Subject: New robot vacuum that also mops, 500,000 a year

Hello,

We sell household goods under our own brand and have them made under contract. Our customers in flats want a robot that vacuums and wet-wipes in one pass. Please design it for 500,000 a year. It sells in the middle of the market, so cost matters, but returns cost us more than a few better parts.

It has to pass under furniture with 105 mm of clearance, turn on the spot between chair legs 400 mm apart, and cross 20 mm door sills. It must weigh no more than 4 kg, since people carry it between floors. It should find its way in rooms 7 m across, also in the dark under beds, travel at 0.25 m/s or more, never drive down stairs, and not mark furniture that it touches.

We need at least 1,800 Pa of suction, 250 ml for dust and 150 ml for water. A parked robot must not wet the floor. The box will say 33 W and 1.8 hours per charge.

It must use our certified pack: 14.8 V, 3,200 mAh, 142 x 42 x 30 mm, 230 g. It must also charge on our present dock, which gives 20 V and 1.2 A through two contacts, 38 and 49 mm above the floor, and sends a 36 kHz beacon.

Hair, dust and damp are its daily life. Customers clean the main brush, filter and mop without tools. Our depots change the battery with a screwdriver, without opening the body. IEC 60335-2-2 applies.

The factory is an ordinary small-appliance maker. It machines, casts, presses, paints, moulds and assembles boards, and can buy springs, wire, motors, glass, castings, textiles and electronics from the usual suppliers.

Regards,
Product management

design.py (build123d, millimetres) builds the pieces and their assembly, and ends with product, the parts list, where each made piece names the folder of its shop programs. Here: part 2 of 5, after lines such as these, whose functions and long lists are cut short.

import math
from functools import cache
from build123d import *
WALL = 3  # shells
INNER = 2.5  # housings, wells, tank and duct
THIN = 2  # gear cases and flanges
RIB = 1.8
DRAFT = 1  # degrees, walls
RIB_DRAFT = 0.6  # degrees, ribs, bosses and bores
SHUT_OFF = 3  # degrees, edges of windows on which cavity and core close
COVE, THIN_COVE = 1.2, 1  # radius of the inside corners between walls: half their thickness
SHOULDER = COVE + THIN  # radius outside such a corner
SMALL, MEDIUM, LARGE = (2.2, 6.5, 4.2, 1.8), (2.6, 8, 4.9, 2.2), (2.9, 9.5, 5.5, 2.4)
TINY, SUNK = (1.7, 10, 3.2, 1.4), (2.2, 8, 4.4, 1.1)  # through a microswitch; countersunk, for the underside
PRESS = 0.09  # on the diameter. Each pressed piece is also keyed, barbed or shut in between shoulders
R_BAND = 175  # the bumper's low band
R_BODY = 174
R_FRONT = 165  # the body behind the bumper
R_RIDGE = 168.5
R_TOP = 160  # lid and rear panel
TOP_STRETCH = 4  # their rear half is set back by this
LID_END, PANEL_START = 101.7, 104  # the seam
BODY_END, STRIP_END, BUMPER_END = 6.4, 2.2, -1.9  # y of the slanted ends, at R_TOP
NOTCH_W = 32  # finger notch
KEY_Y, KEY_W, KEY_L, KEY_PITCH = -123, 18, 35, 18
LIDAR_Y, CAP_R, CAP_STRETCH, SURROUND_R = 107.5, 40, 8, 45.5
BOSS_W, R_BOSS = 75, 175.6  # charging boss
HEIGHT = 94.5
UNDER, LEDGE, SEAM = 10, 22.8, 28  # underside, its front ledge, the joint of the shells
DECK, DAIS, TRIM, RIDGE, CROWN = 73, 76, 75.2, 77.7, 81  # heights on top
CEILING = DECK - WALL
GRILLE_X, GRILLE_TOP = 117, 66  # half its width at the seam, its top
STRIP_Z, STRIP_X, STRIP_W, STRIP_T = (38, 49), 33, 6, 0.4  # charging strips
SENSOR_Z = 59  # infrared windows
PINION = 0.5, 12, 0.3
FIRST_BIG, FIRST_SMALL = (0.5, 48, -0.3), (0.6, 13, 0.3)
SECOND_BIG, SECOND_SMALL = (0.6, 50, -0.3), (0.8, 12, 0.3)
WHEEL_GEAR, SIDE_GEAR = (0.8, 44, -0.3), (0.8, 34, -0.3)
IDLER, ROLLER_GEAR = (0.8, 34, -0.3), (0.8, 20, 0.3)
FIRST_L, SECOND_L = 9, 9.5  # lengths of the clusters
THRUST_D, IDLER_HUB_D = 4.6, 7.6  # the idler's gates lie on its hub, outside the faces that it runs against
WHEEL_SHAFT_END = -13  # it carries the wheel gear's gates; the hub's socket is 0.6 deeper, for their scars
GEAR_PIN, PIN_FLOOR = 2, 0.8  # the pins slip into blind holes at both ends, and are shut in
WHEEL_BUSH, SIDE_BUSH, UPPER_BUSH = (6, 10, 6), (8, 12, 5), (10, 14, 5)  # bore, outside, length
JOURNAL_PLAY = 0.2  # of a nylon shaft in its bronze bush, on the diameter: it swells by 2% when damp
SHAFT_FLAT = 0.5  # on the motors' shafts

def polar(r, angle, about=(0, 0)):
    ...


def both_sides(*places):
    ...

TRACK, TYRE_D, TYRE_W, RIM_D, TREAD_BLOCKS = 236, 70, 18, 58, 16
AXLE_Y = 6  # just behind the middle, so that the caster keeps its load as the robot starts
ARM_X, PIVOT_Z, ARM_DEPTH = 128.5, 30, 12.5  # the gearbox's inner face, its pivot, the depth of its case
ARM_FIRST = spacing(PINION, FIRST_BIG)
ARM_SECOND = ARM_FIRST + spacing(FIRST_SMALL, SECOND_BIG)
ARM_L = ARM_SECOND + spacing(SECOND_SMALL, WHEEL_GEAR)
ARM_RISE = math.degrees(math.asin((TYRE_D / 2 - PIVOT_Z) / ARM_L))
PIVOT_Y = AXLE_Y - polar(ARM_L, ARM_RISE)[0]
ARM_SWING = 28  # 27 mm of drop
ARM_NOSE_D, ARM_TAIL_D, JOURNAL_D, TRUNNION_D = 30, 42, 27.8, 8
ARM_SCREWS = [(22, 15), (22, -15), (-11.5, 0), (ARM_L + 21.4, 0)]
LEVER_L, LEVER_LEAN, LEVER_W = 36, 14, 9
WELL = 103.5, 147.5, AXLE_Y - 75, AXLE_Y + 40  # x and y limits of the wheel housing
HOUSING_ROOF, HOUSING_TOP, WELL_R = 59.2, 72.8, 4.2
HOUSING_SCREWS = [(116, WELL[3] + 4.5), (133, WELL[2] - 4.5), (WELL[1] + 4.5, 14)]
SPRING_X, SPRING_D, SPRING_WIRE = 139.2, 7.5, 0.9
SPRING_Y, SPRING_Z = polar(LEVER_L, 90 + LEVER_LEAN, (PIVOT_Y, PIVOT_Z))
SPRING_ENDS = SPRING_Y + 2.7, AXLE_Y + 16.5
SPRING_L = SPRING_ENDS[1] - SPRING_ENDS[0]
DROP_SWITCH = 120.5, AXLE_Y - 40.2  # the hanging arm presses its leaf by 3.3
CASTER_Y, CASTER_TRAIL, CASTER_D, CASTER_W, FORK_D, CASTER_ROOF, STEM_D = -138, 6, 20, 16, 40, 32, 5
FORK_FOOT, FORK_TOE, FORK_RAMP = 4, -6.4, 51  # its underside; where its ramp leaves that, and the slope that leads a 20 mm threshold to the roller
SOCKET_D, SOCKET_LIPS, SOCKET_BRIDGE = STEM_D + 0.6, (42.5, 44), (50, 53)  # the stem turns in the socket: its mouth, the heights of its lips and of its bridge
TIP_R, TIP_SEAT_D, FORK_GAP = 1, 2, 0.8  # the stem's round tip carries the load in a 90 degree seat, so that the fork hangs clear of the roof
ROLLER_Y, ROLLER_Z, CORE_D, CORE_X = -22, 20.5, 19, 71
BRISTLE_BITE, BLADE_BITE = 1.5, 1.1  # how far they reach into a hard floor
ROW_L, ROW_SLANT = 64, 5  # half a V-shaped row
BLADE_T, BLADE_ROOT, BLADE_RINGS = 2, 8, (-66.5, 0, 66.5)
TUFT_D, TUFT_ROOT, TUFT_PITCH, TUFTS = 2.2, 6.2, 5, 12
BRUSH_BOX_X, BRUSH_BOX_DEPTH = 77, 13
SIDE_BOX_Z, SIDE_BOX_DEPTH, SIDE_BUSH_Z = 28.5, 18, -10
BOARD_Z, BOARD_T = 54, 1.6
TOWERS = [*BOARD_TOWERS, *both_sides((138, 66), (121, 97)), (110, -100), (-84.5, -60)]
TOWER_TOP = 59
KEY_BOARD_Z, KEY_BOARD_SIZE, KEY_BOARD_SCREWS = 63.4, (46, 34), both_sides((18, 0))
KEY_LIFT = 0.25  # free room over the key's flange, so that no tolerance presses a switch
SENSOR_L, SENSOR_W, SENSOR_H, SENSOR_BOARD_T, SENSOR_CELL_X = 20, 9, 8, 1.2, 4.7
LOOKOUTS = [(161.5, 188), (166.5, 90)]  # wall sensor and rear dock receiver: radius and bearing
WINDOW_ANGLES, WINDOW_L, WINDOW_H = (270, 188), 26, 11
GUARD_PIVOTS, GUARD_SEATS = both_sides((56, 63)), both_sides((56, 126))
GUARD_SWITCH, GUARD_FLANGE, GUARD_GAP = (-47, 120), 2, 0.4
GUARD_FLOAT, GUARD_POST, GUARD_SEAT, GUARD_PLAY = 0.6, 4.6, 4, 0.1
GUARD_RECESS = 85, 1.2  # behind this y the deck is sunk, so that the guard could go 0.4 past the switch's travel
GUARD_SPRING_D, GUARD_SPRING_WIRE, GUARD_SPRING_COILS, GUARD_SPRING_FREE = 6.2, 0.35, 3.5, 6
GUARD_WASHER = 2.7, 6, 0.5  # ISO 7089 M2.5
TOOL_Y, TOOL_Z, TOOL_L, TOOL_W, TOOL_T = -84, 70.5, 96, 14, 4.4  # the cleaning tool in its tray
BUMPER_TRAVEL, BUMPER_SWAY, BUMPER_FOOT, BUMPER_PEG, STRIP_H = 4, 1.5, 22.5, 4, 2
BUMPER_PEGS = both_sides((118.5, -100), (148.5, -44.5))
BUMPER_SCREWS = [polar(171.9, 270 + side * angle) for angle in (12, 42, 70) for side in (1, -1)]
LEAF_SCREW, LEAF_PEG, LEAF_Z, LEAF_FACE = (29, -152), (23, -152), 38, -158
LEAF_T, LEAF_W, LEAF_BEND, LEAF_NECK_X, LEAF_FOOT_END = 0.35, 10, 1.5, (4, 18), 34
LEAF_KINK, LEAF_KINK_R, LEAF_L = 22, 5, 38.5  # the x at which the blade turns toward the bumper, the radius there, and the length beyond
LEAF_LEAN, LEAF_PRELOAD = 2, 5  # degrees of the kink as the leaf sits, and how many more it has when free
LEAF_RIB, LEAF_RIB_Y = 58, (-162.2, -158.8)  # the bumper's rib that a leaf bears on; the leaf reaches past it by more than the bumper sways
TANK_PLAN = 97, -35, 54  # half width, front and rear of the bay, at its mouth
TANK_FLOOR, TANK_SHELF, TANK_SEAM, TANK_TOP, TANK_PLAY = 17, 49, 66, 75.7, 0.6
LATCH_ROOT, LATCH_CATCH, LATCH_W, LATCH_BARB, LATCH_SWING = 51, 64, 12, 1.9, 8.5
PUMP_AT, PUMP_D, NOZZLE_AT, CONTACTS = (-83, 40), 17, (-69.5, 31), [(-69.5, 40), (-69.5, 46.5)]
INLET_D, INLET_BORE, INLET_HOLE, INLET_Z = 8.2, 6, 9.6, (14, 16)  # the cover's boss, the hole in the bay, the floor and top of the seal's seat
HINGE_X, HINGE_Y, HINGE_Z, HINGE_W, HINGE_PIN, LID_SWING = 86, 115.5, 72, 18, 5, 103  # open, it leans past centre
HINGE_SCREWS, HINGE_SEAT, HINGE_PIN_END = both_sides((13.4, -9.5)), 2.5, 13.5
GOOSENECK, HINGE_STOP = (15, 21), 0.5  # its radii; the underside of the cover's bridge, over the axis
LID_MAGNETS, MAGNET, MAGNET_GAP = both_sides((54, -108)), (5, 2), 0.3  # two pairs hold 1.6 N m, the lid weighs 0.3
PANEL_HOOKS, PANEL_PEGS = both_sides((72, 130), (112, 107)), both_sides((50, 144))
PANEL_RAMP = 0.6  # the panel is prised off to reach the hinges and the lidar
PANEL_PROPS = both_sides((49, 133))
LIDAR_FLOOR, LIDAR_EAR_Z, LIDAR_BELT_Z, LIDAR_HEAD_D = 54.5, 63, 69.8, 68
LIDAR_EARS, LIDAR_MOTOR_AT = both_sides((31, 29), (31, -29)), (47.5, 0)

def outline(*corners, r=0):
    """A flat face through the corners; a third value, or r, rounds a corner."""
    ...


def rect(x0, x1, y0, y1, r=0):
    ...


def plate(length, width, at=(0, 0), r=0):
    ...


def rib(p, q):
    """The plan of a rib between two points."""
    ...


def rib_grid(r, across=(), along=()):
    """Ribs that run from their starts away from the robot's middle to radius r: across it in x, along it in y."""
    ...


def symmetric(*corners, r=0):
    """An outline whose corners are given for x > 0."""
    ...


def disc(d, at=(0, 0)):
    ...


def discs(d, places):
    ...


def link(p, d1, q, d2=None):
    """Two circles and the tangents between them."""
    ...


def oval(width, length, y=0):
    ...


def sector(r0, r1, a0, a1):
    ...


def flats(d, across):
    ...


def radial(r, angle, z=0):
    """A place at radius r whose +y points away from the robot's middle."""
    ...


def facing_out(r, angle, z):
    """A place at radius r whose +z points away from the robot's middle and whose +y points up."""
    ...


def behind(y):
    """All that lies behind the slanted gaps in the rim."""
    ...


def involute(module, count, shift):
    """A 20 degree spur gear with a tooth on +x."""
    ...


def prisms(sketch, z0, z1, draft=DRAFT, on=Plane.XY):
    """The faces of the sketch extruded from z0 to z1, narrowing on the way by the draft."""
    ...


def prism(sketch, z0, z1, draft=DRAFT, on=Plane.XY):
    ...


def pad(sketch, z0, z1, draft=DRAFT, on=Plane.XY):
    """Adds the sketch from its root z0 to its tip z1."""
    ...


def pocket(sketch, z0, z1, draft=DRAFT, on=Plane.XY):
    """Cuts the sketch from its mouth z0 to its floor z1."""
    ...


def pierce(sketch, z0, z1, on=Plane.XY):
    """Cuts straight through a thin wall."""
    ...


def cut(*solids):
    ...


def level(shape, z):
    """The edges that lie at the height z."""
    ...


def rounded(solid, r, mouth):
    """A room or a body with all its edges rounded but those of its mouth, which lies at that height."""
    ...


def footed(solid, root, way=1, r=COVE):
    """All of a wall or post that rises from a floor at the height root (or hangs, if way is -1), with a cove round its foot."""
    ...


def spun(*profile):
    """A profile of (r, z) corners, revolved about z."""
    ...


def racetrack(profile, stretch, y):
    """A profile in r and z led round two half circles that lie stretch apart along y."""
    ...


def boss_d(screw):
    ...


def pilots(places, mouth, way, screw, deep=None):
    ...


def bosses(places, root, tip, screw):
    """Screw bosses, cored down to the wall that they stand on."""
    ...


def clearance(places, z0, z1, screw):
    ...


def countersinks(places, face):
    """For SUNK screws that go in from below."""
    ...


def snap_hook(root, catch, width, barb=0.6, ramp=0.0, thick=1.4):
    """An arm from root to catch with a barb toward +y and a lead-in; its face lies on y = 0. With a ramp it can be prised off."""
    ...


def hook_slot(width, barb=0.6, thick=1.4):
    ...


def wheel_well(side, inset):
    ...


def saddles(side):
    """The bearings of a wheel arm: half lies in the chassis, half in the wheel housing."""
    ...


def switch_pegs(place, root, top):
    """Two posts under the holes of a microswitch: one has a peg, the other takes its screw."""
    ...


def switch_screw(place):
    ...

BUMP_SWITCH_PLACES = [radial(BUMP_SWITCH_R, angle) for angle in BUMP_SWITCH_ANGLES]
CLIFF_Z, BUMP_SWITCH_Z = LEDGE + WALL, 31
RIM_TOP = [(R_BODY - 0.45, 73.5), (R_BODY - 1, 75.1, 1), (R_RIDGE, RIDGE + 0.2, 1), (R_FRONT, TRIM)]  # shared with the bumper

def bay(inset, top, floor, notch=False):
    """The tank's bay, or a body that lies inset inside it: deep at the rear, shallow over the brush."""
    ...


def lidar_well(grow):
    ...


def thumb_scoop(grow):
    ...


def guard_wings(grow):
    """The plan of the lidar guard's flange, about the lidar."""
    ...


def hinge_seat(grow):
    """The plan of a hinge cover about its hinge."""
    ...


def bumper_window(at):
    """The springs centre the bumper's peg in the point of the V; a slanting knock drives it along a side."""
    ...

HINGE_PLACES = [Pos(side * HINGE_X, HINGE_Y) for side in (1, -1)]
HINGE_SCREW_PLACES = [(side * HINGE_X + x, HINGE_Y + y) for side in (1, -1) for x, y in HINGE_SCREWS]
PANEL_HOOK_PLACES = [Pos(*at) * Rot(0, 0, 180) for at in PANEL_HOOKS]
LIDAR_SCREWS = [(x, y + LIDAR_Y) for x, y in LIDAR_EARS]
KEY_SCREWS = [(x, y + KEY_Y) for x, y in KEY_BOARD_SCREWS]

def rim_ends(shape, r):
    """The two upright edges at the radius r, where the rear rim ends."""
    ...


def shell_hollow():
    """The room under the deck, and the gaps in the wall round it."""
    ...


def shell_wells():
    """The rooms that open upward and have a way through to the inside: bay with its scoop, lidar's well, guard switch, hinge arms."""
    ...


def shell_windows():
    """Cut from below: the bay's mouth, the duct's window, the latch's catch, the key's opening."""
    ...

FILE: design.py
@cache
def make_upper_shell():
    sensor_depth = SENSOR_H + SENSOR_BOARD_T
    with BuildPart() as shell:
        add(spun((0, SEAM), (R_FRONT, SEAM), (R_FRONT - 0.45, DECK - 0.4), (R_FRONT - 0.9, DECK), (0, DECK)))
        add(spun((0, SEAM), (R_BODY, SEAM), *RIM_TOP, (159, TRIM), (158.9, DECK), (0, DECK)) & prism(behind(BODY_END), SEAM, 80, RIB_DRAFT))
        fillet(rim_ends(shell.part, R_FRONT), COVE)
        pad(disc(292) & rect(-200, 200, -200, TANK_PLAN[2] + 2.6), DECK, DAIS, 8)
        for room in shell_hollow():
            cut(room)
        # Walls of the bay, the lidar's well and the hinge seats
        tub = rounded(bay(-INNER, DAIS - 0.5, TANK_FLOOR - THIN), SHOULDER, DAIS - 0.5)
        add(footed(tub, DAIS - WALL, -1))
        add(footed(tub, CEILING, -1) & prism(rect(-200, 200, TANK_PLAN[2] - 0.5, 200), CEILING, CEILING - 2, 0))
        add(footed(rounded(prism(lidar_well(INNER), DECK - 0.5, LIDAR_FLOOR - WALL), SHOULDER, DECK - 0.5), CEILING, -1))
        add(footed(prism(thumb_scoop(INNER), DAIS - 0.5, LATCH_CATCH, 3), DAIS - WALL, -1))
        add(footed(prism(plate(TOOL_L + 6, TOOL_W + 6, (0, TOOL_Y), 4), DAIS - 0.5, TOOL_Z - THIN), DAIS - WALL, -1))
        pad([place * hinge_seat(THIN + 0.5) for place in HINGE_PLACES], DECK - 0.5, HINGE_Z - 5)
        pad(discs(MAGNET[0] + 3, LID_MAGNETS), DAIS - WALL, DAIS - MAGNET[1] - 1.8)
        pad(Pos(*GUARD_SWITCH) * rect(-5.2, 8.5, -6.8, 6.8, 2), CEILING, DECK - 6.3)
        pad(oval(KEY_W + 4, KEY_L + 4, KEY_Y), DAIS, DAIS + 0.9, 0)
        # Ribs under the deck, and behind the grille's upper tongue
        pad([rib((x, -101), (x, -50)) for x in (-72, -36, 0, 36, 72)] + [rib((-72, y), (72, y)) for y in (-101, -66, -50)], DAIS - WALL, 67.5, RIB_DRAFT)
        pad(rib_grid(160, both_sides((108, 56), (108, 80)), both_sides((129.5, 48), (147, 48))), CEILING, 62, RIB_DRAFT)
        add([prism(rect(-0.8, 0.8, -7, 0), 74, GRILLE_TOP - 2, RIB_DRAFT, radial(R_BODY - WALL - 2.35, angle)) for angle in (54, 68, 80, 100, 112, 126)])
        # Grooved cheeks for the wall sensor and the rear dock receiver
        for r, angle in LOOKOUTS:
            pad([plate(3.6, sensor_depth + 3, (side * (SENSOR_L / 2 - 0.2), -sensor_depth / 2)) for side in (1, -1)], 73.4 if r > R_FRONT else DECK - 1, SENSOR_Z - 5, RIB_DRAFT, radial(r, angle))
            pocket(plate(SENSOR_L + 0.1, sensor_depth + 0.1, (0, -sensor_depth / 2)), SENSOR_Z - 5, SENSOR_Z + SENSOR_W / 2, RIB_DRAFT, radial(r, angle))
        # Bosses
        bosses([at for at in TOWERS if math.hypot(*at) < 143], DAIS - WALL, TOWER_TOP, LARGE)
        bosses([at for at in TOWERS if math.hypot(*at) > 143], CEILING, TOWER_TOP, LARGE)
        bosses(KEY_SCREWS, DAIS - WALL, KEY_BOARD_Z + BOARD_T, MEDIUM)
        pad(discs(GUARD_SPRING_D + 3.8, GUARD_SEATS) + discs(boss_d(SMALL), GUARD_PIVOTS), CEILING, DECK - GUARD_SEAT - THIN, RIB_DRAFT)
        pad(discs(6.2, HINGE_SCREW_PLACES), HINGE_Z - 3, HINGE_Z - 8, RIB_DRAFT)
        cut(*shell_wells())
        cut(*shell_windows())
        # Water and contacts in the floor of the bay
        pierce([disc(INLET_HOLE, NOZZLE_AT), *discs(3 - PRESS, CONTACTS)], TANK_FLOOR - THIN, TANK_FLOOR)
        pierce(discs(4.2, CONTACTS), TANK_FLOOR - 0.8, TANK_FLOOR)
        # Lidar well
        pierce(link((0, LIDAR_Y), 62, (LIDAR_MOTOR_AT[0], LIDAR_Y), 25.6), LIDAR_FLOOR - WALL, LIDAR_FLOOR)
        bosses(LIDAR_SCREWS, LIDAR_FLOOR, LIDAR_EAR_Z, MEDIUM)
        # Recess, spring seats and posts of the lidar guard
        under_guard = Pos(0, LIDAR_Y) * (guard_wings(0.5) + oval(2 * SURROUND_R + 1, 2 * SURROUND_R + CAP_STRETCH + 1))
        pierce(under_guard & rect(-100, 100, GUARD_RECESS[0], 200), DECK - GUARD_RECESS[1], DECK)
        pocket(discs(GUARD_SPRING_D + 0.8, GUARD_SEATS), DECK, DECK - GUARD_SEAT, RIB_DRAFT)
        for places, root, top in ((GUARD_SEATS, DECK - GUARD_SEAT, DECK + GUARD_FLANGE), (GUARD_PIVOTS, DECK, DECK + GUARD_FLANGE + GUARD_PLAY)):
            pad(discs(GUARD_POST + 0.1, places), root, top, RIB_DRAFT)
            pilots(places, top, -1, SMALL, SMALL[1])
        pierce(Pos(*GUARD_SWITCH) * rect(-3, 3, -4.5, -3, 0.3), DECK - 7, DECK)  # for the wires to its terminals
        pierce(rect(-13, 13, 155, 158.3), DECK, TRIM)  # the deck stays flat under the guard
        # Hinges
        pierce([place * hinge_seat(0.5) for place in HINGE_PLACES], HINGE_Z, TRIM + 1)
        cut(*[prism(disc(HINGE_PIN + 0.2, (HINGE_Y, HINGE_Z)), side * HINGE_X - HINGE_PIN_END - 0.3, side * HINGE_X + HINGE_PIN_END + 0.3, 0, Plane.YZ) for side in (1, -1)])
        pilots(HINGE_SCREW_PLACES, HINGE_Z, -1, MEDIUM, 6.5)
        pocket(plate(TOOL_L + 0.8, TOOL_W + 1.4, (0, TOOL_Y), 1.5), DAIS, TOOL_Z)  # clear of the tool's gate
        pierce(discs(MAGNET[0] + 0.15, LID_MAGNETS), DAIS - MAGNET[1], DAIS)
        # Rear panel, and the windows that guide and stop the bumper
        pierce([place * hook_slot(6) for place in PANEL_HOOK_PLACES] + discs(5.1, PANEL_PEGS), CEILING, TRIM + 1)
        pierce([bumper_window(at) for at in BUMPER_PEGS], CEILING, DECK)
    return shell.part


@cache
def make_rear_grille():
    def outer(z):
        return R_BODY - (z - SEAM) * 0.01

    low, high = SEAM + 0.05, GRILLE_TOP - 0.05
    with BuildPart() as grille:
        # The tongues above and below lie behind the rims of the two shells
        tongue = [(0, -0.06), (WALL + 0.1, 0), (WALL + 0.2, 3), (WALL + 1.8, 2.95), (WALL + 1.8, -1.4), (2.3, -1.6)]
        add(spun(*[(outer(high) - r, high + z) for r, z in tongue], *[(outer(low) - r, low - z) for r, z in tongue[::-1]]))
        ends = [(GRILLE_X - (z - SEAM) * math.tan(math.radians(SHUT_OFF)), -z) for z in (UNDER, CROWN)]  # they lean with the shell's opening
        add(prism(symmetric(*ends), 118, 180, RIB_DRAFT, Plane.XZ.reverse()), mode=Mode.INTERSECT)
        add(spun((172.5, SEAM), (R_BOSS, SEAM), (R_BOSS, GRILLE_TOP), (172.5, GRILLE_TOP)) & prism(plate(BOSS_W + 0.2, 32, (0, 47.5), 4), -165, -180, DRAFT, Plane.XZ))
        pierce([link((side * 47, z), 2, (side * 100, z)) for side in (1, -1) for z in range(35, 60, 4)], -130, -180, Plane.XZ)
        pocket(link((-6, SENSOR_Z - 0.5), 5.5, (6, SENSOR_Z - 0.5)), -R_BOSS, -168, 2, Plane.XZ)
        pocket([plate(1.3, STRIP_W + 0.3, (side * (STRIP_X + STRIP_T / 2), z)) for side in (1, -1) for z in STRIP_Z], -173, -166, RIB_DRAFT, Plane.XZ)
    return grille.part


STRIP_BEND, STRIP_FLAT, STRIP_SWEEP = 0.5, 0.6, 10.5  # inner radius, land, half the angle of the arc
STRIP_TAB, STRIP_FOLD = 3.3, 2  # through the boss, and folded over behind it
STRIP_STRAIGHT = round(STRIP_TAB + math.pi / 2 * (STRIP_BEND + STRIP_T / 2) + STRIP_FOLD, 1)  # the tab before it is folded


def charging_strip(folded):
    with BuildPart() as strip:
        with BuildSketch():
            with BuildLine():
                tips = []
                for out in (0, STRIP_T):
                    r, crown = STRIP_BEND + out, polar(R_BOSS + out, 90 - STRIP_SWEEP)
                    land = polar(STRIP_FLAT, -STRIP_SWEEP, crown)
                    x, y = polar(-r, 90 - STRIP_SWEEP, land)
                    ThreePointArc((0, R_BOSS + out), polar(R_BOSS + out, 90 - STRIP_SWEEP / 2), crown)
                    Line(crown, land)
                    RadiusArc(land, (x + r, y), r)
                    tab = Line((x + r, y), (x + r, y - (STRIP_TAB if folded else STRIP_STRAIGHT)))
                    if folded:
                        fold = RadiusArc(tab @ 1, (x, y - STRIP_TAB - r), r)
                        tab = Line(fold @ 1, fold @ 1 - (STRIP_FOLD, 0))
                    tips.append(tab @ 1)
                Line(*tips)
                mirror(about=Plane.YZ)
            make_face()
        extrude(amount=STRIP_W / 2, both=True)
    return strip.part


@cache
def make_charging_strip():
    return charging_strip(folded=True)


# ======== Lid, rear panel
@cache
def top_disc():
    """Lid and rear panel as one dome, flat in the middle."""
    flat, drop = 115, 2.8
    with BuildSketch() as profile:
        with BuildLine():
            Polyline((flat, CROWN - WALL), (0, CROWN - WALL), (0, CROWN), (flat, CROWN))
            TangentArc((flat, CROWN), (R_TOP, CROWN - drop), tangent=(1, 0))
            TangentArc((flat, CROWN - WALL), (R_TOP, TRIM + 0.5), tangent=(1, 0))
            Line((R_TOP, CROWN - drop), (R_TOP, TRIM + 0.5))
        make_face()
        fillet(profile.vertices().group_by(Axis.X)[-1].sort_by(Axis.Y)[-1], 0.8)
    hole = oval(2 * SURROUND_R + 1, 2 * SURROUND_R + CAP_STRETCH + 1, LIDAR_Y)
    return racetrack(profile.face(), TOP_STRETCH, TOP_STRETCH / 2) - prism(hole, 70, 90, 0)


HINGE_FOOT = -38, -15.5, 5.3  # front, rear and top of the hinge arm's foot, from the hinge


@cache
def make_lid():
    front, rear, top = HINGE_FOOT
    dome, under = top_disc(), CROWN - WALL + 0.6
    with BuildPart() as lid:
        add(dome)
        pierce(rect(-200, 200, LID_END, 200), 70, 90)
        # The ring rib rests on the deck; the others only stiffen
        pad([sector(134, 134 + RIB, *span) for span in ((157, 262), (278, 383))], under - 0.4, DAIS, 0)
        pad([plate(RIB, 150, (x, -22)) for x in (-60, -20, 20, 60)] + [plate(200, RIB, (0, y)) for y in (-60, -10, 40)], under, DAIS + 0.6, 0)
        # Seats for the hinge arms
        cheek = HINGE_W / 2 + 0.1 + RIB
        pad([place * rect(-cheek, cheek, front - RIB, rear) for place in HINGE_PLACES], under, HINGE_Z + top - 1.1, 0)
        pad([place * rect(x, x + RIB, -55, rear) for place in HINGE_PLACES for x in (-cheek, cheek - RIB)], HINGE_Z + top + 1.3, DECK + 1, RIB_DRAFT)
        pierce([place * rect(-HINGE_W / 2 - 0.1, HINGE_W / 2 + 0.1, front - 0.1, rear + 2) for place in HINGE_PLACES], DECK, HINGE_Z + top)
        pad(discs(MAGNET[0] + 2.6, LID_MAGNETS), under, DAIS + MAGNET_GAP, 0)
        pierce(discs(MAGNET[0] + 0.15, LID_MAGNETS), DAIS, DAIS + MAGNET_GAP + MAGNET[1])
        pocket(oval(KEY_W + 3.2, KEY_L + 3.7, KEY_Y), CROWN, CROWN - 0.5, 35)
        pierce(oval(KEY_W + 2.5, KEY_L + 3, KEY_Y), 70, 90)
    return lid.part


@cache
def make_rear_panel():
    dome = top_disc()
    with BuildPart() as panel:
        add(dome)
        pierce(rect(-200, 200, -200, PANEL_START), 70, 90)
        add([place * snap_hook(77.8, CEILING, 6, ramp=PANEL_RAMP) for place in PANEL_HOOK_PLACES])
        pad(discs(5.1, PANEL_PEGS), 78, CEILING - 0.5, RIB_DRAFT)
        pocket(discs(2.4, PANEL_PEGS), CEILING - 0.5, 77, RIB_DRAFT)
        pad([plate(9, 1.4, at) for at in PANEL_PEGS] + [plate(1.4, 9, at) for at in both_sides((64.5, 135), (106.5, 111))], 77.9, DECK, RIB_DRAFT)
        pad([plate(RIB, 8, at) for at in PANEL_PROPS], 78.4, DECK - GUARD_RECESS[1], RIB_DRAFT)  # beside the lidar
    return panel.part


@cache
def make_hinge_arm():
    """A gooseneck about its hinge; +x is the robot's +y, +y is up.

    With the lid open its spoke lies under the cover's bridge. 14 N on the lid tips the robot over: 2 N m on each arm, 20 MPa.
    """
    (front, rear, top), (inner, outer), opened = HINGE_FOOT, GOOSENECK, Rot(0, 0, LID_SWING)
    spoke = opened * outline((0, HINGE_STOP), (-outer - 1, HINGE_STOP), (-outer - 1, -5.5), (-10, -5.5), (0, -3.5)) & disc(2 * outer)
    side = (sector(inner, outer, 150, 180 + LID_SWING) & rect(-30, 30, -30, top)) + spoke + disc(7.2) + rect(front, rear, DECK + 0.6 - HINGE_Z, top)
    coring = sector(inner + 2.2, outer - 2.2, 170, 190 + LID_SWING) + opened * rect(-inner - 3, -6, -3.2, -1.6)
    with BuildPart() as arm:
        for way in (1, -1):
            pad(side, 0, way * HINGE_W / 2, RIB_DRAFT)
            pad(disc(HINGE_PIN + 0.05), way * HINGE_W / 2, way * HINGE_PIN_END, RIB_DRAFT)
            pocket(coring, way * HINGE_W / 2, way * 2, RIB_DRAFT)
            pocket(disc(2.3), way * HINGE_PIN_END, 0, RIB_DRAFT)
    return arm.part


@cache
def make_hinge_cover():
    """Two legs keep the arm's pins down; the bridge between them is the open lid's stop."""
    slot = HINGE_W / 2 + 0.4
    with BuildPart() as cover:
        pad(hinge_seat(0), 0, 4)
        pad(rect(-slot - 1, slot + 1, -13.4, -5), 4, 4.8)
        pocket(rect(-slot, slot, -6, 20), 5, 0)
        pierce(rect(-slot, slot, -20, 0), 0, HINGE_STOP)
        pierce(disc(HINGE_PIN + 0.2), -HINGE_PIN_END - 0.3, HINGE_PIN_END + 0.3, Plane.YZ)
        clearance(HINGE_SCREWS, 0, 4, MEDIUM)
        pierce(discs(5.3, HINGE_SCREWS), HINGE_SEAT, 5)
    return cover.part


@cache
def make_key():
    """It lies on two switches and rocks, so that each end presses one."""
    r, top, seat, stretch = KEY_W / 2, CROWN - 0.2, DAIS - WALL - KEY_LIFT, KEY_L - KEY_W
    with BuildSketch() as profile:
        with BuildLine():
            dished = TangentArc((0, top - 0.7), (r - 0.5, top), tangent=(1, 0))
            Polyline(dished @ 1, (r - 0.1, top - 0.4), (r, seat), (r + 2, seat), (r + 2, seat - 1.2), (r - 1.5, seat - 1.2), (r - 1.7, top - 2.4), (0, top - 2.4), dished @ 0)
        make_face()
        fillet(profile.vertices().sort_by_distance((r - 1.7, top - 2.4))[0], 0.8)
    with BuildPart() as key:
        add(racetrack(profile.face(), stretch, 0))
        pad(discs(3, [(0, way * KEY_PITCH / 2) for way in (1, -1)]), top - 2.4, KEY_BOARD_Z + BOARD_T + TACT_SWITCH_H, RIB_DRAFT)
    return key.part


@cache
def make_lidar_guard():
    eaves, foot, flange = HEIGHT - 5, DECK + GUARD_FLOAT, DECK + GUARD_FLANGE
    with BuildPart() as guard:
        cap = outline((0, HEIGHT), (CAP_R - 7, HEIGHT, 20), (CAP_R - 0.3, HEIGHT - 1, 1.2), (CAP_R, eaves), (CAP_R - 2, eaves), (CAP_R - 2.2, HEIGHT - 2.7),
                      (CAP_R - 7, HEIGHT - 2), (0, HEIGHT - 2))
        add(racetrack(cap, CAP_STRETCH, 0))
        surround = outline((CAP_R + 0.7, CROWN - 2.3), (CAP_R + 0.8, CROWN - 0.3), (CAP_R + 2.5, CROWN + 0.5), (SURROUND_R - 0.1, CROWN - 0.2, 0.4), (SURROUND_R, foot),
                           (SURROUND_R - 2, foot), (SURROUND_R - 2.1, CROWN - 2.3))
        add(racetrack(surround, CAP_STRETCH, 0))
        # Three posts lean out from the cap to the surround; the beam passes between them
        post = outline((CAP_R - 1.9, eaves + 0.5), (CAP_R - 0.2, eaves + 0.5), (CAP_R + 2.4, CROWN + 0.2), (CAP_R + 2.4, CROWN - 1.5), (CAP_R + 0.4, CROWN - 1.5))
        for angle, way in ((90, 1), (205, -1), (335, -1)):
            pad(post, -3, 3, 0, Pos(0, way * CAP_STRETCH / 2) * Rot(0, 0, angle) * Plane.XZ.location)
        # The flange: holes for the deck's posts, a rocker bead each side of the front ones, the pip that presses the switch
        deck = Pos(0, -LIDAR_Y)
        pad(guard_wings(0) - oval(2 * SURROUND_R - 2, 2 * SURROUND_R + CAP_STRETCH - 2), foot, flange, 0)
        for x, y in GUARD_PIVOTS:
            pad(disc(2 * GUARD_FLOAT, (y - LIDAR_Y, foot)), x - 5, x + 5, 0, Plane.YZ)
        pierce(discs(GUARD_POST + 0.4, GUARD_PIVOTS + GUARD_SEATS) + [plate(RIB + 1, 9, at) for at in PANEL_PROPS], DECK, flange, deck)
        pad(disc(3, GUARD_SWITCH), foot, DECK + GUARD_GAP, 0, deck)
    return guard.part


@cache
def make_guard_spring():
    with BuildPart() as spring:
        pad(disc(GUARD_SPRING_D) - disc(GUARD_SPRING_D - 2 * GUARD_SPRING_WIRE), 0, GUARD_SEAT + GUARD_FLOAT, 0)
    return spring.part


@cache
def make_guard_washer():
    bore, outside, thick = GUARD_WASHER
    with BuildPart() as washer:
        pad(disc(outside) - disc(bore), 0, thick, 0)
    return washer.part


# ======== Bumper. Its windows, ribs
BUMPER_INSIDE, SOFFIT = R_BODY - WALL, DECK + 0.3
BUMPER_LINING = [(165.6, SOFFIT), (R_RIDGE, 75.2, COVE), (BUMPER_INSIDE - 0.6, SOFFIT), (BUMPER_INSIDE + 0.3, BUMPER_FOOT)]


def bumper_relief():
    """Inside the last 3 mm of each end the wall leans, so that the mould's halves close there on a slope."""
    top, foot = BUMPER_INSIDE - 0.7, BUMPER_INSIDE - 0.7 + (SOFFIT - BUMPER_FOOT) * math.tan(math.radians(SHUT_OFF))
    return spun((0, BUMPER_FOOT), (foot, BUMPER_FOOT), (top, SOFFIT), (0, SOFFIT)) & prism(behind(BUMPER_END - 3), BUMPER_FOOT, SOFFIT)


def bumper_window_holes():
    """Each runs along x or y, the way that its slide draws."""
    slot = link((-(WINDOW_L - WINDOW_H) / 2, 0), WINDOW_H, ((WINDOW_L - WINDOW_H) / 2, 0))
    return [prism(slot, -6, 40, 0, Pos(*polar(R_BODY - 1.8, angle)) * facing_out(0, 90 * round(angle / 90), SENSOR_Z)) for angle in WINDOW_ANGLES]


@cache
def make_bumper():
    with BuildPart() as bumper:
        add(spun((R_BAND, BUMPER_FOOT), (R_BAND - 0.15, 33), (R_BODY - 0.05, 34), *RIM_TOP, (157, TRIM), (157, SOFFIT), *BUMPER_LINING))
        pocket(behind(BUMPER_END), 80, BUMPER_FOOT, RIB_DRAFT)
        cut(bumper_relief())
        pocket(symmetric((NOTCH_W / 2 + 4, -150), (NOTCH_W / 2 - 2, -164, 2.5)), TRIM + 1, DECK, 0)
        pad([link((x, y), 8.4, (1.035 * x, 1.035 * y), 8.6) for x, y in BUMPER_PEGS], SOFFIT, TRIM, 0)  # tabs under the lid
        pad(discs(BUMPER_PEG, BUMPER_PEGS), SOFFIT + 0.5, CEILING - 0.5, 0)
        # Ribs that take the strip's screws, those that the springs bear on, and those that press the switches
        add([rib & spun((160, 0), (R_BODY - 1, 0), (R_BODY - 1, 80), (160, 80)) for rib in prisms(discs(5.2, BUMPER_SCREWS), 74.6, BUMPER_FOOT, RIB_DRAFT)])
        pad([rect(side * LEAF_RIB - 1.3, side * LEAF_RIB + 1.3, *LEAF_RIB_Y) for side in (1, -1)], 75, BUMPER_FOOT + 10, RIB_DRAFT)
        pad([place * plate(2.6, 3.7, (side * 9.4, 11.7)) for place, side in zip(BUMP_SWITCH_PLACES, (1, -1))], 75, BUMP_SWITCH_Z, RIB_DRAFT)
        pilots(BUMPER_SCREWS, BUMPER_FOOT, 1, SUNK)
        cut(*bumper_window_holes())
    return bumper.part


@cache
def make_bumper_strip():
    low = BUMPER_FOOT - STRIP_H  # clears a 20 mm threshold, with its screws
    with BuildPart() as strip:
        add(spun((R_FRONT + 0.5, low), (R_BODY + 0.3, low), (R_BODY + 0.8, BUMPER_FOOT - 1), (R_BODY + 0.8, BUMPER_FOOT), (R_FRONT + 0.5, BUMPER_FOOT)))
        pierce(behind(STRIP_END), low, BUMPER_FOOT)
        pierce(behind(BUMPER_END - 0.5) - disc(2 * R_BODY - 2), low, BUMPER_FOOT)
        # Tabs under the chassis' ledge keep the bumper down
        pad([sector(159, 167, 270 + angle - 3, 270 + angle + 3) for angle in (-56, -29, 29, 56)], low, BUMPER_FOOT, 0)
        countersinks(BUMPER_SCREWS, low)
    return strip.part


@cache
def make_sensor_window():
    """About the middle of its face, which looks along +z."""
    def skin(inner, outer):
        return Pos(0, 0, -R_BODY) * Rot(-90, 0, 0) * spun((inner + 0.18, -10), (outer + 0.18, -10), (outer - 0.18, 10), (inner - 0.18, 10))

    ends, wall = [(way * (WINDOW_L - WINDOW_H - 0.5) / 2, 0) for way in (-1, 1)], BUMPER_INSIDE - 0.36
    with BuildPart() as window:
        add(skin(wall - 0.5, R_BODY - 0.3) & prism(link(ends[0], WINDOW_H - 0.1, ends[1]), -6, 1, 0))
        add(skin(wall - 1.2, wall) & prism(link(ends[0], WINDOW_H + 4, ends[1]), -6, 1, 0))
        cut(skin(wall - 2, R_BODY - 2.1) & prism(link(ends[0], WINDOW_H - 3.4, ends[1]), -6, 1))
    return window.part


LEAF_HEEL = LEAF_FACE + LEAF_T + LEAF_BEND  # y at which the foot's bend begins
LEAF_TOE = LEAF_SCREW[1] + 4.5
LEAF_NECK, LEAF_SLIT_R = 1.6, 1.5  # between the bend and the blade or the foot; the radius at the end of the slit that parts these two
LEAF_HOLES = (2.4, LEAF_SCREW), (2.1, LEAF_PEG)


@cache
def make_left_bumper_spring():
    """As it sits. Blade and foot are joined by a neck at their inner ends."""
    x0, x1 = LEAF_NECK_X
    knee, edge = LEAF_T + LEAF_BEND, LEAF_HEEL + LEAF_NECK
    low, high = knee + LEAF_NECK, knee + LEAF_NECK + LEAF_W
    kink = Pos(LEAF_KINK, LEAF_FACE - LEAF_KINK_R)
    with BuildPart() as spring:
        foot = outline((x0, LEAF_HEEL), (x1, LEAF_HEEL), (x1, edge, LEAF_SLIT_R), (LEAF_FOOT_END, edge, 1), (LEAF_FOOT_END, LEAF_TOE, 1), (x0, LEAF_TOE, 1))
        pad(foot, 0, LEAF_T, 0)
        pierce([disc(d, at) for d, at in LEAF_HOLES], 0, LEAF_T)
        pad(Pos(LEAF_HEEL, knee) * sector(LEAF_BEND, knee, 180, 270), x0, x1, 0, Plane.YZ)
        root = outline((x0, knee), (x1, knee), (x1, low, LEAF_SLIT_R), (LEAF_KINK, low), (LEAF_KINK, high), (x0, high, 1))
        pad(root, -LEAF_FACE - LEAF_T, -LEAF_FACE, 0, Plane.XZ)
        pad(kink * sector(LEAF_KINK_R, LEAF_KINK_R + LEAF_T, 90 - LEAF_LEAN, 90), low, high, 0)
        blade = outline((0, low), (LEAF_L, low, 1), (LEAF_L, high, 1), (0, high))
        pad(blade, -LEAF_KINK_R - LEAF_T, -LEAF_KINK_R, 0, kink * Rot(0, 0, -LEAF_LEAN) * Plane.XZ.location)
    return spring.part


@cache
def make_right_bumper_spring():
    return mirror(make_left_bumper_spring(), Plane.YZ)


# ======== Gears, about their axes
def lead_in(d, z, way, size=0.3):
    """The chamfer at the mouth of a bore that runs from z along way."""
    return spun((0, z), (d / 2 + size, z), (d / 2, z + way * size), (0, z + way * size))


def tip_d(gear):
    return gear[0] * (gear[1] + 2 + 2 * gear[2])


def web_relief(gear, hub_d):
    """Coring between a gear's hub and its rim."""
    return disc(tip_d(gear) - 8.5 * gear[0]) - disc(hub_d)


def pinion(gear, shaft_d, length):
    with BuildPart() as part:
        pad(involute(*gear), 0, length, 0)
        pierce(disc(shaft_d - 0.06) & rect(-5, shaft_d / 2 - SHAFT_FLAT - 0.02, -5, 5), 0, length)  # pressed on the motor's shaft, over its flat
        cut(lead_in(shaft_d - 0.06, 0, 1))
    return part.part


def cluster(big, small, width, length):
    with BuildPart() as part:
        pad(involute(*big), 0, width, 0)
        pad(involute(*small), width, length, 0)
        pierce(web_relief(big, 6), 0, width - 2)
        pierce(disc(GEAR_PIN + 0.1), 0, length)
        cut(lead_in(GEAR_PIN + 0.1, 0, 1), lead_in(GEAR_PIN + 0.1, length, -1))
    return part.part


@cache
def make_motor_pinion():
    return pinion(PINION, 2, 4.5)


@cache
def make_brush_pinion():
    return pinion(FIRST_SMALL, DC_MOTOR_SHAFT, 5)


@cache
def make_first_cluster():
    return cluster(FIRST_BIG, FIRST_SMALL, 3, FIRST_L)


@cache
def make_second_cluster():
    return cluster(SECOND_BIG, SECOND_SMALL, 4, SECOND_L)


@cache
def make_idler_gear():
    with BuildPart() as gear:
        pad(involute(*IDLER), 0, 5, 0)
        pierce(web_relief(IDLER, IDLER_HUB_D), 0, 1.4)
        pierce(web_relief(IDLER, IDLER_HUB_D), 3.6, 5)
        pierce(disc(GEAR_PIN + 0.1), 0, 5)
        cut(lead_in(GEAR_PIN + 0.1, 0, 1))
    return gear.part


@cache
def make_wheel_gear():
    """At its height in the arm: seat for the 688 bearing, flats for the hub, stub for the bush."""
    stub = (WHEEL_BUSH[0] - JOURNAL_PLAY) / 2
    with BuildPart() as gear:
        pad(involute(*WHEEL_GEAR), 2.7, 7.7, 0)
        pocket(web_relief(WHEEL_GEAR, 10), 2.7, 5.3)
        add(spun((0, -4), (3.7, -4), (4 + PRESS / 2, -3.7), (4 + PRESS / 2, 1), (4.9, 1), (5, 2.7), (5, 7.7), (stub, 7.7), (stub, 13.6), (2.6, 14), (0, 14)))
        pad(flats(7.4, 6), -4, WHEEL_SHAFT_END, RIB_DRAFT)
        pocket(disc(3.2), 14, -2.5, RIB_DRAFT)
        pilots([(0, 0)], WHEEL_SHAFT_END, 1, LARGE)
    return gear.part


@cache
def make_roller_gear():
    """At its height in the brush gearbox: its hub runs in the 6800 bearing and has the square socket."""
    with BuildPart() as gear:
        pad(involute(*ROLLER_GEAR), 7.5, 12.5, 0)
        add(spun((0, 0.5), (4.7, 0.5), (5 + PRESS / 2, 0.8), (5 + PRESS / 2, 6), (6, 6), (6, 7.5), (0, 7.5)))
        pocket(plate(5.7, 5.7, r=0.4), 0.5, 6.5)
        pocket(disc(9), 12.5, 8.5)
    return gear.part


SIDE_SHAFT_END, UPPER_BUSH_Z = 7 - SIDE_BOX_Z, THIN - UPPER_BUSH[2]
SIDE_SOCKET_FLOOR = SIDE_BOX_Z + SIDE_SHAFT_END - 0.5  # the brush seats on the shaft's shoulder, clear of the gates on its end


@cache
def make_side_gear():
    """At its height in the side gearbox: two short journals run in bushes, and the shaft ends in a square."""
    neck, step = SIDE_SHAFT_END + 4, SIDE_BUSH_Z + SIDE_BUSH[2]
    lower, upper = [(bush[0] - JOURNAL_PLAY) / 2 for bush in (SIDE_BUSH, UPPER_BUSH)]
    with BuildPart() as gear:
        pad(involute(*SIDE_GEAR), 2.5, 7.5, 0)
        pocket(web_relief(SIDE_GEAR, 11), 7.5, 4.9)
        taper = 0.045  # the draft of each leaves under 0.3 of play
        journals = [(lower - taper, SIDE_BUSH_Z + 0.3), (lower, step), (upper - taper, UPPER_BUSH_Z + 0.3), (upper, THIN)]
        add(spun((0, neck), (3.5, neck), (3.6, SIDE_BUSH_Z), *journals, (6.45, THIN), (6.5, 2.5), (0, 2.5)))
        pad(plate(5.2, 5.2, r=0.6), neck, SIDE_SHAFT_END)
        pocket(disc(4.4), 7.5, SIDE_SHAFT_END + 7.5, RIB_DRAFT)
        pilots([(0, 0)], SIDE_SHAFT_END, 1, SMALL)
    return gear.part


def motor_face(at, angle, boss, pitch, z0, z1):
    """The hole that centres a motor, and those for its two screws, square to the line of its gears."""
    pierce([disc(boss + 0.1, at), *discs(2.8, [polar(way * pitch / 2, angle + 90, at) for way in (1, -1)])], z0, z1)


def gate_groove(at, face, way):
    """The gates of a first cluster gear run over it."""
    pierce(disc(6, at) - disc(3.4, at), face, face + way * 0.4)


def pin_seats(places, root, tip, floor):
    pad(discs(THRUST_D, places), root, tip, RIB_DRAFT)
    pierce(discs(GEAR_PIN + 0.04, places), floor, tip)
    cut(*[Pos(*at) * lead_in(GEAR_PIN, tip, math.copysign(1, root - tip), 0.25) for at in places])


# ======== Wheel module. The arm is drawn about its pivot: +x toward the axle, +y up, +z outboard
AXLE = ARM_L, 0
ARM_PINS = [(ARM_FIRST, 0), (ARM_SECOND, 0)]
LEVER = Rot(0, 0, LEVER_LEAN - ARM_RISE)


def arm_plan(inset):
    return link((0, 0), ARM_NOSE_D - 2 * inset, AXLE, ARM_TAIL_D - 2 * inset)

@cache
def make_left_arm_case():
    sleeve, journal = WELL[0] + INNER + 0.4 - ARM_X, JOURNAL_D / 2
    with BuildPart() as case:
        pad(arm_plan(0), ARM_DEPTH, 0)
        # The motor's sleeve is also the inner pivot
        add(spun((12.3, 0), (14.7, 0), (14.4, sleeve), (journal, sleeve), (journal - 0.04, sleeve - 3), (12.9, sleeve - 3), (12.6, sleeve - 2.6)))
        pad(disc(20.4, AXLE), 1, -5.2, RIB_DRAFT)
        fillet(case.edges(Select.NEW), THIN_COVE)
        # Lever: a blade that works the drop switch, and a web with the spring's hook
        pad(LEVER * rect(-1.5, 1.5, 13.5, LEVER_L - 3.5), ARM_DEPTH, 0, RIB_DRAFT)
        web = outline((-LEVER_W / 2, 13), (LEVER_W / 2, 13), (LEVER_W / 2, 29), (1.7, 30.2), (1.7, LEVER_L - 1.2), (-2, LEVER_L - 1.2), (-LEVER_W / 2, 29))
        hook = outline((-4.2, -2.1), (3.5, -2.1, 0.6), (3.5, 2.1, 0.6), (-0.1, 2.1), (1.1, 0.5), (1.1, -0.5), (-4.2, -0.5))
        pad(LEVER * web + Rot(0, 0, -ARM_RISE) * Pos(SPRING_ENDS[0] - PIVOT_Y, SPRING_Z - PIVOT_Z) * hook, ARM_DEPTH, ARM_DEPTH - 3.6, RIB_DRAFT)
        cut(rounded(prism(arm_plan(THIN), ARM_DEPTH, THIN), THIN_COVE, ARM_DEPTH))
        pad(discs(5.2, ARM_SCREWS[:3]), THIN, ARM_DEPTH, RIB_DRAFT)
        pad(disc(5.2, ARM_SCREWS[3]), ARM_DEPTH, ARM_DEPTH - 8, RIB_DRAFT)
        pilots(ARM_SCREWS[:3], ARM_DEPTH, -1, SMALL, ARM_DEPTH - THIN)
        pilots(ARM_SCREWS[3:], ARM_DEPTH, -1, SMALL, 6.5)
        pin_seats(ARM_PINS[:1], THIN, 3, PIN_FLOOR)
        pin_seats(ARM_PINS[1:], THIN, 2.5, PIN_FLOOR)
        motor_face((0, 0), 0, 6.4, 17, 0, THIN)
        # Seat of the 688 bearing; the gear and the cover's bush keep it in
        pierce(disc(16 - PRESS, AXLE), THIN, -4)
        pierce(disc(13.8, AXLE), -4, -6)
        cut(Pos(*AXLE) * lead_in(16 - PRESS, THIN, -1, 0.5))
    return case.part


@cache
def make_right_arm_case():
    return mirror(make_left_arm_case(), Plane.XZ)


@cache
def make_arm_cover():
    """The same on both sides; the two gear pins locate it."""
    face, thrust = ARM_DEPTH + THIN, WELL[1] - INNER - 0.4 - ARM_X
    with BuildPart() as cover:
        pad(arm_plan(0) + disc(5.2, ARM_SCREWS[3]), ARM_DEPTH, face, 0)
        # Outer pivot
        pad(disc(12), face, thrust, 0)
        pad(disc(TRUNNION_D), thrust, thrust + 3, 0)
        pad(disc(7.2), ARM_DEPTH, 7.9)  # keeps the pinion on its shaft
        pocket(disc(4), 7.9, thrust + 1.4)
        # Seat of the sintered bush
        pad(disc(13.2, AXLE), ARM_DEPTH, 8.2, RIB_DRAFT)
        pad(disc(14, AXLE), face, 15.7, 20)
        pierce(disc(10 - PRESS, AXLE), 8.2, 14.2)
        cut(Pos(*AXLE) * lead_in(10 - PRESS, 8.2, 1))
        pad(discs(5.6, ARM_PINS), face, 15.7, 20)
        pierce(discs(GEAR_PIN + 0.04, ARM_PINS), ARM_DEPTH, PIN_FLOOR + 14.1)
        gate_groove(ARM_PINS[0], ARM_DEPTH, 1)
        clearance(ARM_SCREWS, ARM_DEPTH, face, SMALL)
        pierce([*[link((x, y), 4.6, (x, 2 * y)) for x, y in ARM_SCREWS[:2]], disc(4.6, ARM_SCREWS[2]), link(ARM_SCREWS[3], 5.6, (ARM_L + 30, 0))], face - 0.6, face)
    return cover.part


WHEEL_FACE = TRACK / 2 - TYRE_W / 2 - ARM_X  # the wheel's inboard face, in the arm's frame


def rim():
    """The hub's outside, with eight keys for the tyre."""
    keys = [Rot(0, 0, angle) * rect(RIM_D / 2 - 1, RIM_D / 2 + 1, -1.5, 1.5) for angle in range(0, 360, 45)]
    return prisms([disc(RIM_D), *keys], WHEEL_FACE + TYRE_W, WHEEL_FACE)


@cache
def make_wheel_hub():
    face, back = WHEEL_FACE, WHEEL_FACE + TYRE_W
    with BuildPart() as hub:
        add(rim())
        pocket(disc(RIM_D - 2 * WALL), back, face + WALL)
        pad(disc(25.4) - disc(21.4), face + WALL, back - 0.3, RIB_DRAFT)  # labyrinth round the bearing's boss
        pad(disc(12), face + WALL, -5.6, RIB_DRAFT)
        fillet(level(hub, face + WALL), COVE)
        pad([Rot(0, 0, angle) * rect(5, RIM_D / 2 - 2, -0.8, 0.8) for angle in range(0, 360, 45)], face + WALL, -7, RIB_DRAFT)
        pad(disc(10.4), -5.6, -4, 0)
        pocket(flats(7.46, 6.06), -4, WHEEL_SHAFT_END - 0.6, RIB_DRAFT)
        pocket(disc(7), face, -15.2)
        clearance([(0, 0)], -16, -12, LARGE)
    return hub.part


@cache
def make_tyre():
    face, back, r, pitch = WHEEL_FACE, WHEEL_FACE + TYRE_W, TYRE_D / 2, 360 / TREAD_BLOCKS
    middle = (face + back) / 2
    with BuildPart() as tyre:
        add(spun((0, face), (r - 1, face), (r - 0.1, face + 1), (r, middle), (r - 0.1, back - 1), (r - 1, back), (0, back)))
        cut(*rim())
        # Two staggered rows of blocks
        gap = outline((r - 2, -1.8), (r + 1, -2.8), (r + 1, 2.8), (r - 2, 1.8))
        for side, stagger in ((face, 0.25), (back, 0.75)):
            pocket([Rot(0, 0, (k + stagger) * pitch) * gap for k in range(TREAD_BLOCKS)], side, middle)
    return tyre.part


DROP_SWITCH_PLACE = Pos(*DROP_SWITCH) * Rot(0, 0, 180)


@cache
def make_left_wheel_housing():
    x0, x1, y0, y1 = WELL

    def hood(inset):
        top = HOUSING_TOP - min(inset, THIN)
        side = outline((AXLE_Y - 39 + inset, PIVOT_Z), (y1 - inset, PIVOT_Z), (y1 - 0.8 - inset, top, 24 - inset), (AXLE_Y - 38.2 + inset, top, 24 - inset))
        body = prism(side, 100, 140, 0, Plane.YZ) & prism(rect(x0 + inset, 131 - inset, y0, y1 + 5), PIVOT_Z, HOUSING_TOP + 1, RIB_DRAFT)
        return rounded(body, WELL_R + 0.3 - inset, PIVOT_Z)

    # The lever meets the rear end of its slot when the wheel hangs
    lean = math.radians(ARM_SWING - LEVER_LEAN)
    slot_end = PIVOT_Y + (HOUSING_ROOF - PIVOT_Z) * math.tan(lean) + LEVER_W / 2 / math.cos(lean) - 0.08
    post, ledge = Pos(SPRING_X, SPRING_ENDS[1]), SPRING_Z - 0.5
    with BuildPart() as housing:
        add(rounded(prism(wheel_well(1, 0), PIVOT_Z, HOUSING_ROOF, RIB_DRAFT), SHOULDER, PIVOT_Z))
        add(hood(0))
        add(footed(hood(0), HOUSING_ROOF) & prism(wheel_well(1, SHOULDER + 0.5), HOUSING_ROOF, HOUSING_ROOF + 2, 0))
        pad([link(at, 8, (min(max(at[0], x0 + 5), x1 - 4), min(max(at[1], y0 + 4), y1 - 4)), 11) for at in HOUSING_SCREWS], PIVOT_Z, PIVOT_Z + WALL, 0)
        cut(rounded(prism(wheel_well(1, INNER), PIVOT_Z, HOUSING_ROOF - INNER, RIB_DRAFT), COVE, PIVOT_Z))
        cut(hood(INNER), *saddles(1))
        pad(plate(5, 4, (ARM_X + ARM_DEPTH, AXLE_Y)), HOUSING_ROOF - INNER, (TYRE_D + ARM_TAIL_D) / 2 + 0.05, 0)  # the arm's upper stop
        pierce(rect(ARM_X - 0.6, ARM_X + ARM_DEPTH + 0.6, y0 + 5.5, slot_end), HOUSING_ROOF - INNER, HOUSING_ROOF)
        # The spring's post: its loop lies on a ledge, round a tooth
        pierce(post * rect(-3.3, 3.3, -4, 0.6), HOUSING_ROOF - INNER, HOUSING_ROOF)
        pad([post * rect(-3, 3, 0.6, 3), post * rect(-RIB / 2, RIB / 2, 2, 9)], HOUSING_ROOF, ledge)
        add(prism(disc(5.6, (SPRING_X, SPRING_Z)) & rect(0, 200, 0, ledge), 3.5 - SPRING_ENDS[1], -1.5 - SPRING_ENDS[1], 0, Plane.XZ))
        pad(post * rect(-1.8, 1.8, -3.5, -1.1), ledge, SPRING_Z + 2.1)
        add(switch_pegs(DROP_SWITCH_PLACE, HOUSING_ROOF, HOUSING_ROOF))
        pad(disc(4.4, switch_screw(DROP_SWITCH_PLACE)), HOUSING_ROOF - INNER, HOUSING_ROOF - 6, RIB_DRAFT)
        pilots([switch_screw(DROP_SWITCH_PLACE)], HOUSING_ROOF, -1, TINY, 4.8)
        clearance(HOUSING_SCREWS, PIVOT_Z, PIVOT_Z + WALL, LARGE)
    return housing.part


@cache
def make_right_wheel_housing():
    return mirror(make_left_wheel_housing(), Plane.YZ)


@cache
def make_suspension_spring():
    with BuildPart() as spring:
        pad(disc(SPRING_D) - disc(SPRING_D - 2 * SPRING_WIRE), 0, SPRING_L, 0)
    return spring.part


# ======== Caster, about its swivel axis
CASTER_AXLE = CASTER_TRAIL, CASTER_D / 2
FORK_ROOF, FORK_RIM, CASTER_AXLE_HOLE = 24, 27, 3 - PRESS


def fork_cup(inset):
    """The fork's outside, or a body that lies inset inside it. The side that leads is a ramp."""
    r, low = FORK_D / 2 - inset, FORK_FOOT + inset
    ramp = Plane((0, FORK_TOE, FORK_FOOT), z_dir=(0, *polar(1, 90 - FORK_RAMP))).offset(inset)
    return spun((0, low), (r - 0.4, low, 8 - inset), (r, FORK_RIM), (0, FORK_RIM)).split(ramp)


@cache
def make_caster_fork():
    r, bowl = FORK_D / 2, fork_cup(THIN / 2)
    with BuildPart() as fork:
        add(fork_cup(0))
        cut(fork_cup(THIN))
        add(prism(plate(CASTER_W + 5, CASTER_D + 6, (0, CASTER_TRAIL), 5), FORK_FOOT + 1, FORK_ROOF + THIN) & bowl)
        add(prism(plate(FORK_D, 5.6, (0, CASTER_TRAIL)), FORK_FOOT + 1, CASTER_D / 2 + 2.8) & bowl)
        pad(disc(9), FORK_ROOF + THIN, CASTER_ROOF - FORK_GAP)
        pocket(plate(CASTER_W + 1.2, CASTER_D + 2.2, (0, CASTER_TRAIL), 3), FORK_FOOT, FORK_ROOF)
        pierce(disc(STEM_D - PRESS), FORK_ROOF, CASTER_ROOF)
        pierce(disc(CASTER_AXLE_HOLE, CASTER_AXLE), -r, r, Plane.YZ)
    return fork.part


@cache
def make_caster_roller():
    r, half = CASTER_D / 2, CASTER_W / 2
    with BuildPart() as roller:
        with BuildSketch(Plane.XZ):
            with BuildLine():
                barrel = ThreePointArc((r - 2, -half + 0.5), (r, 0), (r - 2, half - 0.5))
                for way, end in ((-1, barrel @ 0), (1, barrel @ 1)):
                    Polyline(end, (r - 3.4, way * (half - 0.5)), (r - 3.55, way * 1.2), (3.4, way * 1.2), (3.25, way * half), (1.85, way * half), (1.6, way * (half - 0.3)), (1.6, 0))
            make_face()
        revolve(axis=Axis.Z)
    return roller.part


STEM_HEAD = FORK_ROOF - 1.5, FORK_ROOF, 8  # from, to, diameter
STEM_KNURL = FORK_ROOF + 1, CASTER_ROOF - 1.5  # where it is pressed into the fork
STEM_GROOVE = SOCKET_LIPS[0] - 0.5, SOCKET_LIPS[1] + 0.3, STEM_D - 1
STEM_BALL, STEM_TAPER = SOCKET_BRIDGE[0] + TIP_SEAT_D / 2 - TIP_R * math.sqrt(2), 18  # the middle of its round tip; the cone that leads it through the lips


def stem_point():
    """In r and z: the foot of the stem's cone, where the cone runs into the round tip, the middle of that arc, and its end on the axis."""
    arc = [polar(TIP_R, angle, (0, STEM_BALL)) for angle in (STEM_TAPER, 45 + STEM_TAPER / 2)]
    return (STEM_D / 2, arc[0][1] - (STEM_D / 2 - arc[0][0]) / math.tan(math.radians(STEM_TAPER))), *arc, (0, STEM_BALL + TIP_R)


@cache
def make_caster_stem():
    r, (low, high, head), (g0, g1, groove) = STEM_D / 2, STEM_HEAD, STEM_GROOVE
    foot, *tip = stem_point()
    with BuildPart() as stem:
        with BuildSketch(Plane.XZ) as side:
            with BuildLine():
                Polyline(tip[-1], (0, low), (head / 2, low), (head / 2, high), (r, high), (r, g0), (groove / 2, g0), (groove / 2, g1), (r, g1), foot, tip[0])
                ThreePointArc(*tip)
            make_face()
            fillet(side.vertices().sort_by_distance((head / 2, low))[0], 0.4)
        revolve(axis=Axis.Z)
    return stem.part


# ======== Main brush. The roller is drawn along x, about its middle
def row_places(turn):
    """Where the two halves of a V-shaped row stand: +x along the row, +z out from the roller's axis. The ends lead, and sweep toward the mouth."""
    return [Rot(turn, 0, 0) * Pos(side * (ROW_L / 2 + 0.5), 0) * Rot(0, 0, -side * ROW_SLANT) for side in (1, -1)]


BLADE_PLACES, BRISTLE_PLACES = row_places(0) + row_places(180), row_places(90) + row_places(270)
TUFT_PLACES = [((k - (TUFTS - 1) / 2) * TUFT_PITCH, 0) for k in range(TUFTS)]


def tuft_holes(place, out=CORE_D / 2):
    return prisms(discs(TUFT_D, TUFT_PLACES), TUFT_ROOT, out, 0, place)


def roller_bores():
    """The two halves of the core's bore, with flats under the tufts: a seat for the 686 bearing at -x; at +x the flats take the drive cap."""
    seat = Plane.YZ * spun((0, 5 - CORE_X), (6.5 - PRESS / 2, 5 - CORE_X), (6.5 - PRESS / 2, 0.4 - CORE_X), (6.9, -CORE_X), (12, -CORE_X), (12, -CORE_X - 30), (0, -CORE_X - 30))
    idle = prism(Rot(0, 0, 90) * flats(11.9, 9.9), 5 - CORE_X, 0, RIB_DRAFT, Plane.YZ).fuse(seat)
    driven = prism(Rot(0, 0, 90) * flats(12, 10), CORE_X, 0, RIB_DRAFT, Plane.YZ).fuse(prism(disc(24), CORE_X, CORE_X + 30, 0, Plane.YZ))
    return idle, driven


@cache
def roller_blank():
    """The core's outside, with grooves for the blades and for the three rings that tie them round it."""
    r = CORE_D / 2
    with BuildPart() as blank:
        pad(disc(CORE_D), -CORE_X, CORE_X, 0, Plane.YZ)
        cut(*[Plane.YZ.offset(x) * spun((BLADE_ROOT, -1.6), (r, -2.2), (r, 2.2), (BLADE_ROOT, 1.6)) for x in BLADE_RINGS])
        for place in BLADE_PLACES:
            pierce(plate(ROW_L + 1.4, BLADE_T + 0.8), BLADE_ROOT, r, place)
    return blank.part


@cache
def make_roller_core():
    blank = roller_blank()
    with BuildPart() as core:
        add(blank)
        cut(*roller_bores())
        cut(*[hole for place in BRISTLE_PLACES for hole in tuft_holes(place)])
    return core.part


@cache
def make_roller_blade():
    """Four blades and their rings, moulded onto the core as one."""
    blank, tip, r = roller_blank(), ROLLER_Z + BLADE_BITE, CORE_D / 2
    with BuildPart() as blade:
        pad(disc(CORE_D), -CORE_X, CORE_X, 0, Plane.YZ)
        add([Plane.YZ.offset(x) * spun((BLADE_ROOT, -3.2), (r + 0.8, -2.6), (r + 0.8, 2.6), (BLADE_ROOT, 3.2)) for x in BLADE_RINGS])
        for place in BLADE_PLACES:
            pad(plate(ROW_L - 2, BLADE_T), BLADE_ROOT, tip, 1.5, place)
        add(prism(disc(2 * tip), -CORE_X, CORE_X, 0, Plane.YZ), mode=Mode.INTERSECT)
        cut(blank)
    return blade.part


@cache
def make_bristle_strip():
    """Half a row of tufts. Each is folded round a wire staple that is driven into its hole; their tips spread until they meet."""
    tip, spread = ROLLER_Z + BRISTLE_BITE, TUFT_PITCH / 2 + 0.3
    tuft = spun((0, TUFT_ROOT), (TUFT_D / 2, TUFT_ROOT), (TUFT_D / 2, CORE_D / 2), (spread, tip), (0, tip))
    with BuildPart() as strip:
        add([Pos(*at) * tuft for at in TUFT_PLACES])
        pierce(outline((0, tip), (ROW_L, tip - 1.2), (0, tip + 2), (-ROW_L, tip - 1.2)), -5, 5, Plane.XZ)  # trimmed round on the roller
    return strip.part


@cache
def make_drive_cap():
    """Along z from the end of the core."""
    neck = BRUSH_BOX_X - CORE_X
    with BuildPart() as cap:
        pad(disc(24), 0, THIN, 0)  # keeps hair from the drive
        pad(Rot(0, 0, 90) * flats(12 + PRESS, 10 + PRESS), 0, -10, RIB_DRAFT)
        pad(disc(9), THIN, neck)
        pad(plate(5.4, 5.4, r=0.6), neck, neck + 6)
        pocket(disc(6), -10, neck - 2)
        pocket(disc(2.2), neck - 2, neck + 4.5)
    return cap.part


@cache
def make_end_block():
    """Along z from the end of the core; its spigot carries the 686 bearing, the guard traps it."""
    with BuildPart() as block:
        pad(disc(24), 0.6, 2.6, 0)
        pad(plate(16, 16, r=2), 2.6, 15, RIB_DRAFT)
        pocket(plate(12, 12, r=1), 15, 2.6)
        add(spun((0, 0.6), (4, 0.6), (4, 0), (3 + PRESS / 2, 0), (3 + PRESS / 2, -4.6), (2.6, -5), (0, -5)))
        pocket(disc(2.6), 2.6, -3.4)
    return block.part


FELT_RING = 14, 8.8, 2  # outside, bore, thickness


@cache
def make_felt_ring():
    with BuildPart() as ring:
        pad(disc(FELT_RING[0]) - disc(FELT_RING[1]), 0, FELT_RING[2], 0)
    return ring.part


SCRAPER, SCRAPER_Y, SCRAPER_GROOVE = (140, 6.5, 1.5), 0, 1.5  # length, height, thickness
SCRAPER_TABS, SCRAPER_NECK = range(-66, 67, 22), 5
# From the floor of its groove: each tab's neck passes through the guard, and its barbs spread above
SCRAPER_TAB = [(SCRAPER_NECK / 2, 0), (SCRAPER_NECK / 2, WALL - SCRAPER_GROOVE), (SCRAPER_NECK / 2 + 0.8, WALL - SCRAPER_GROOVE), (SCRAPER_NECK / 2 - 0.5, WALL - 0.1)]
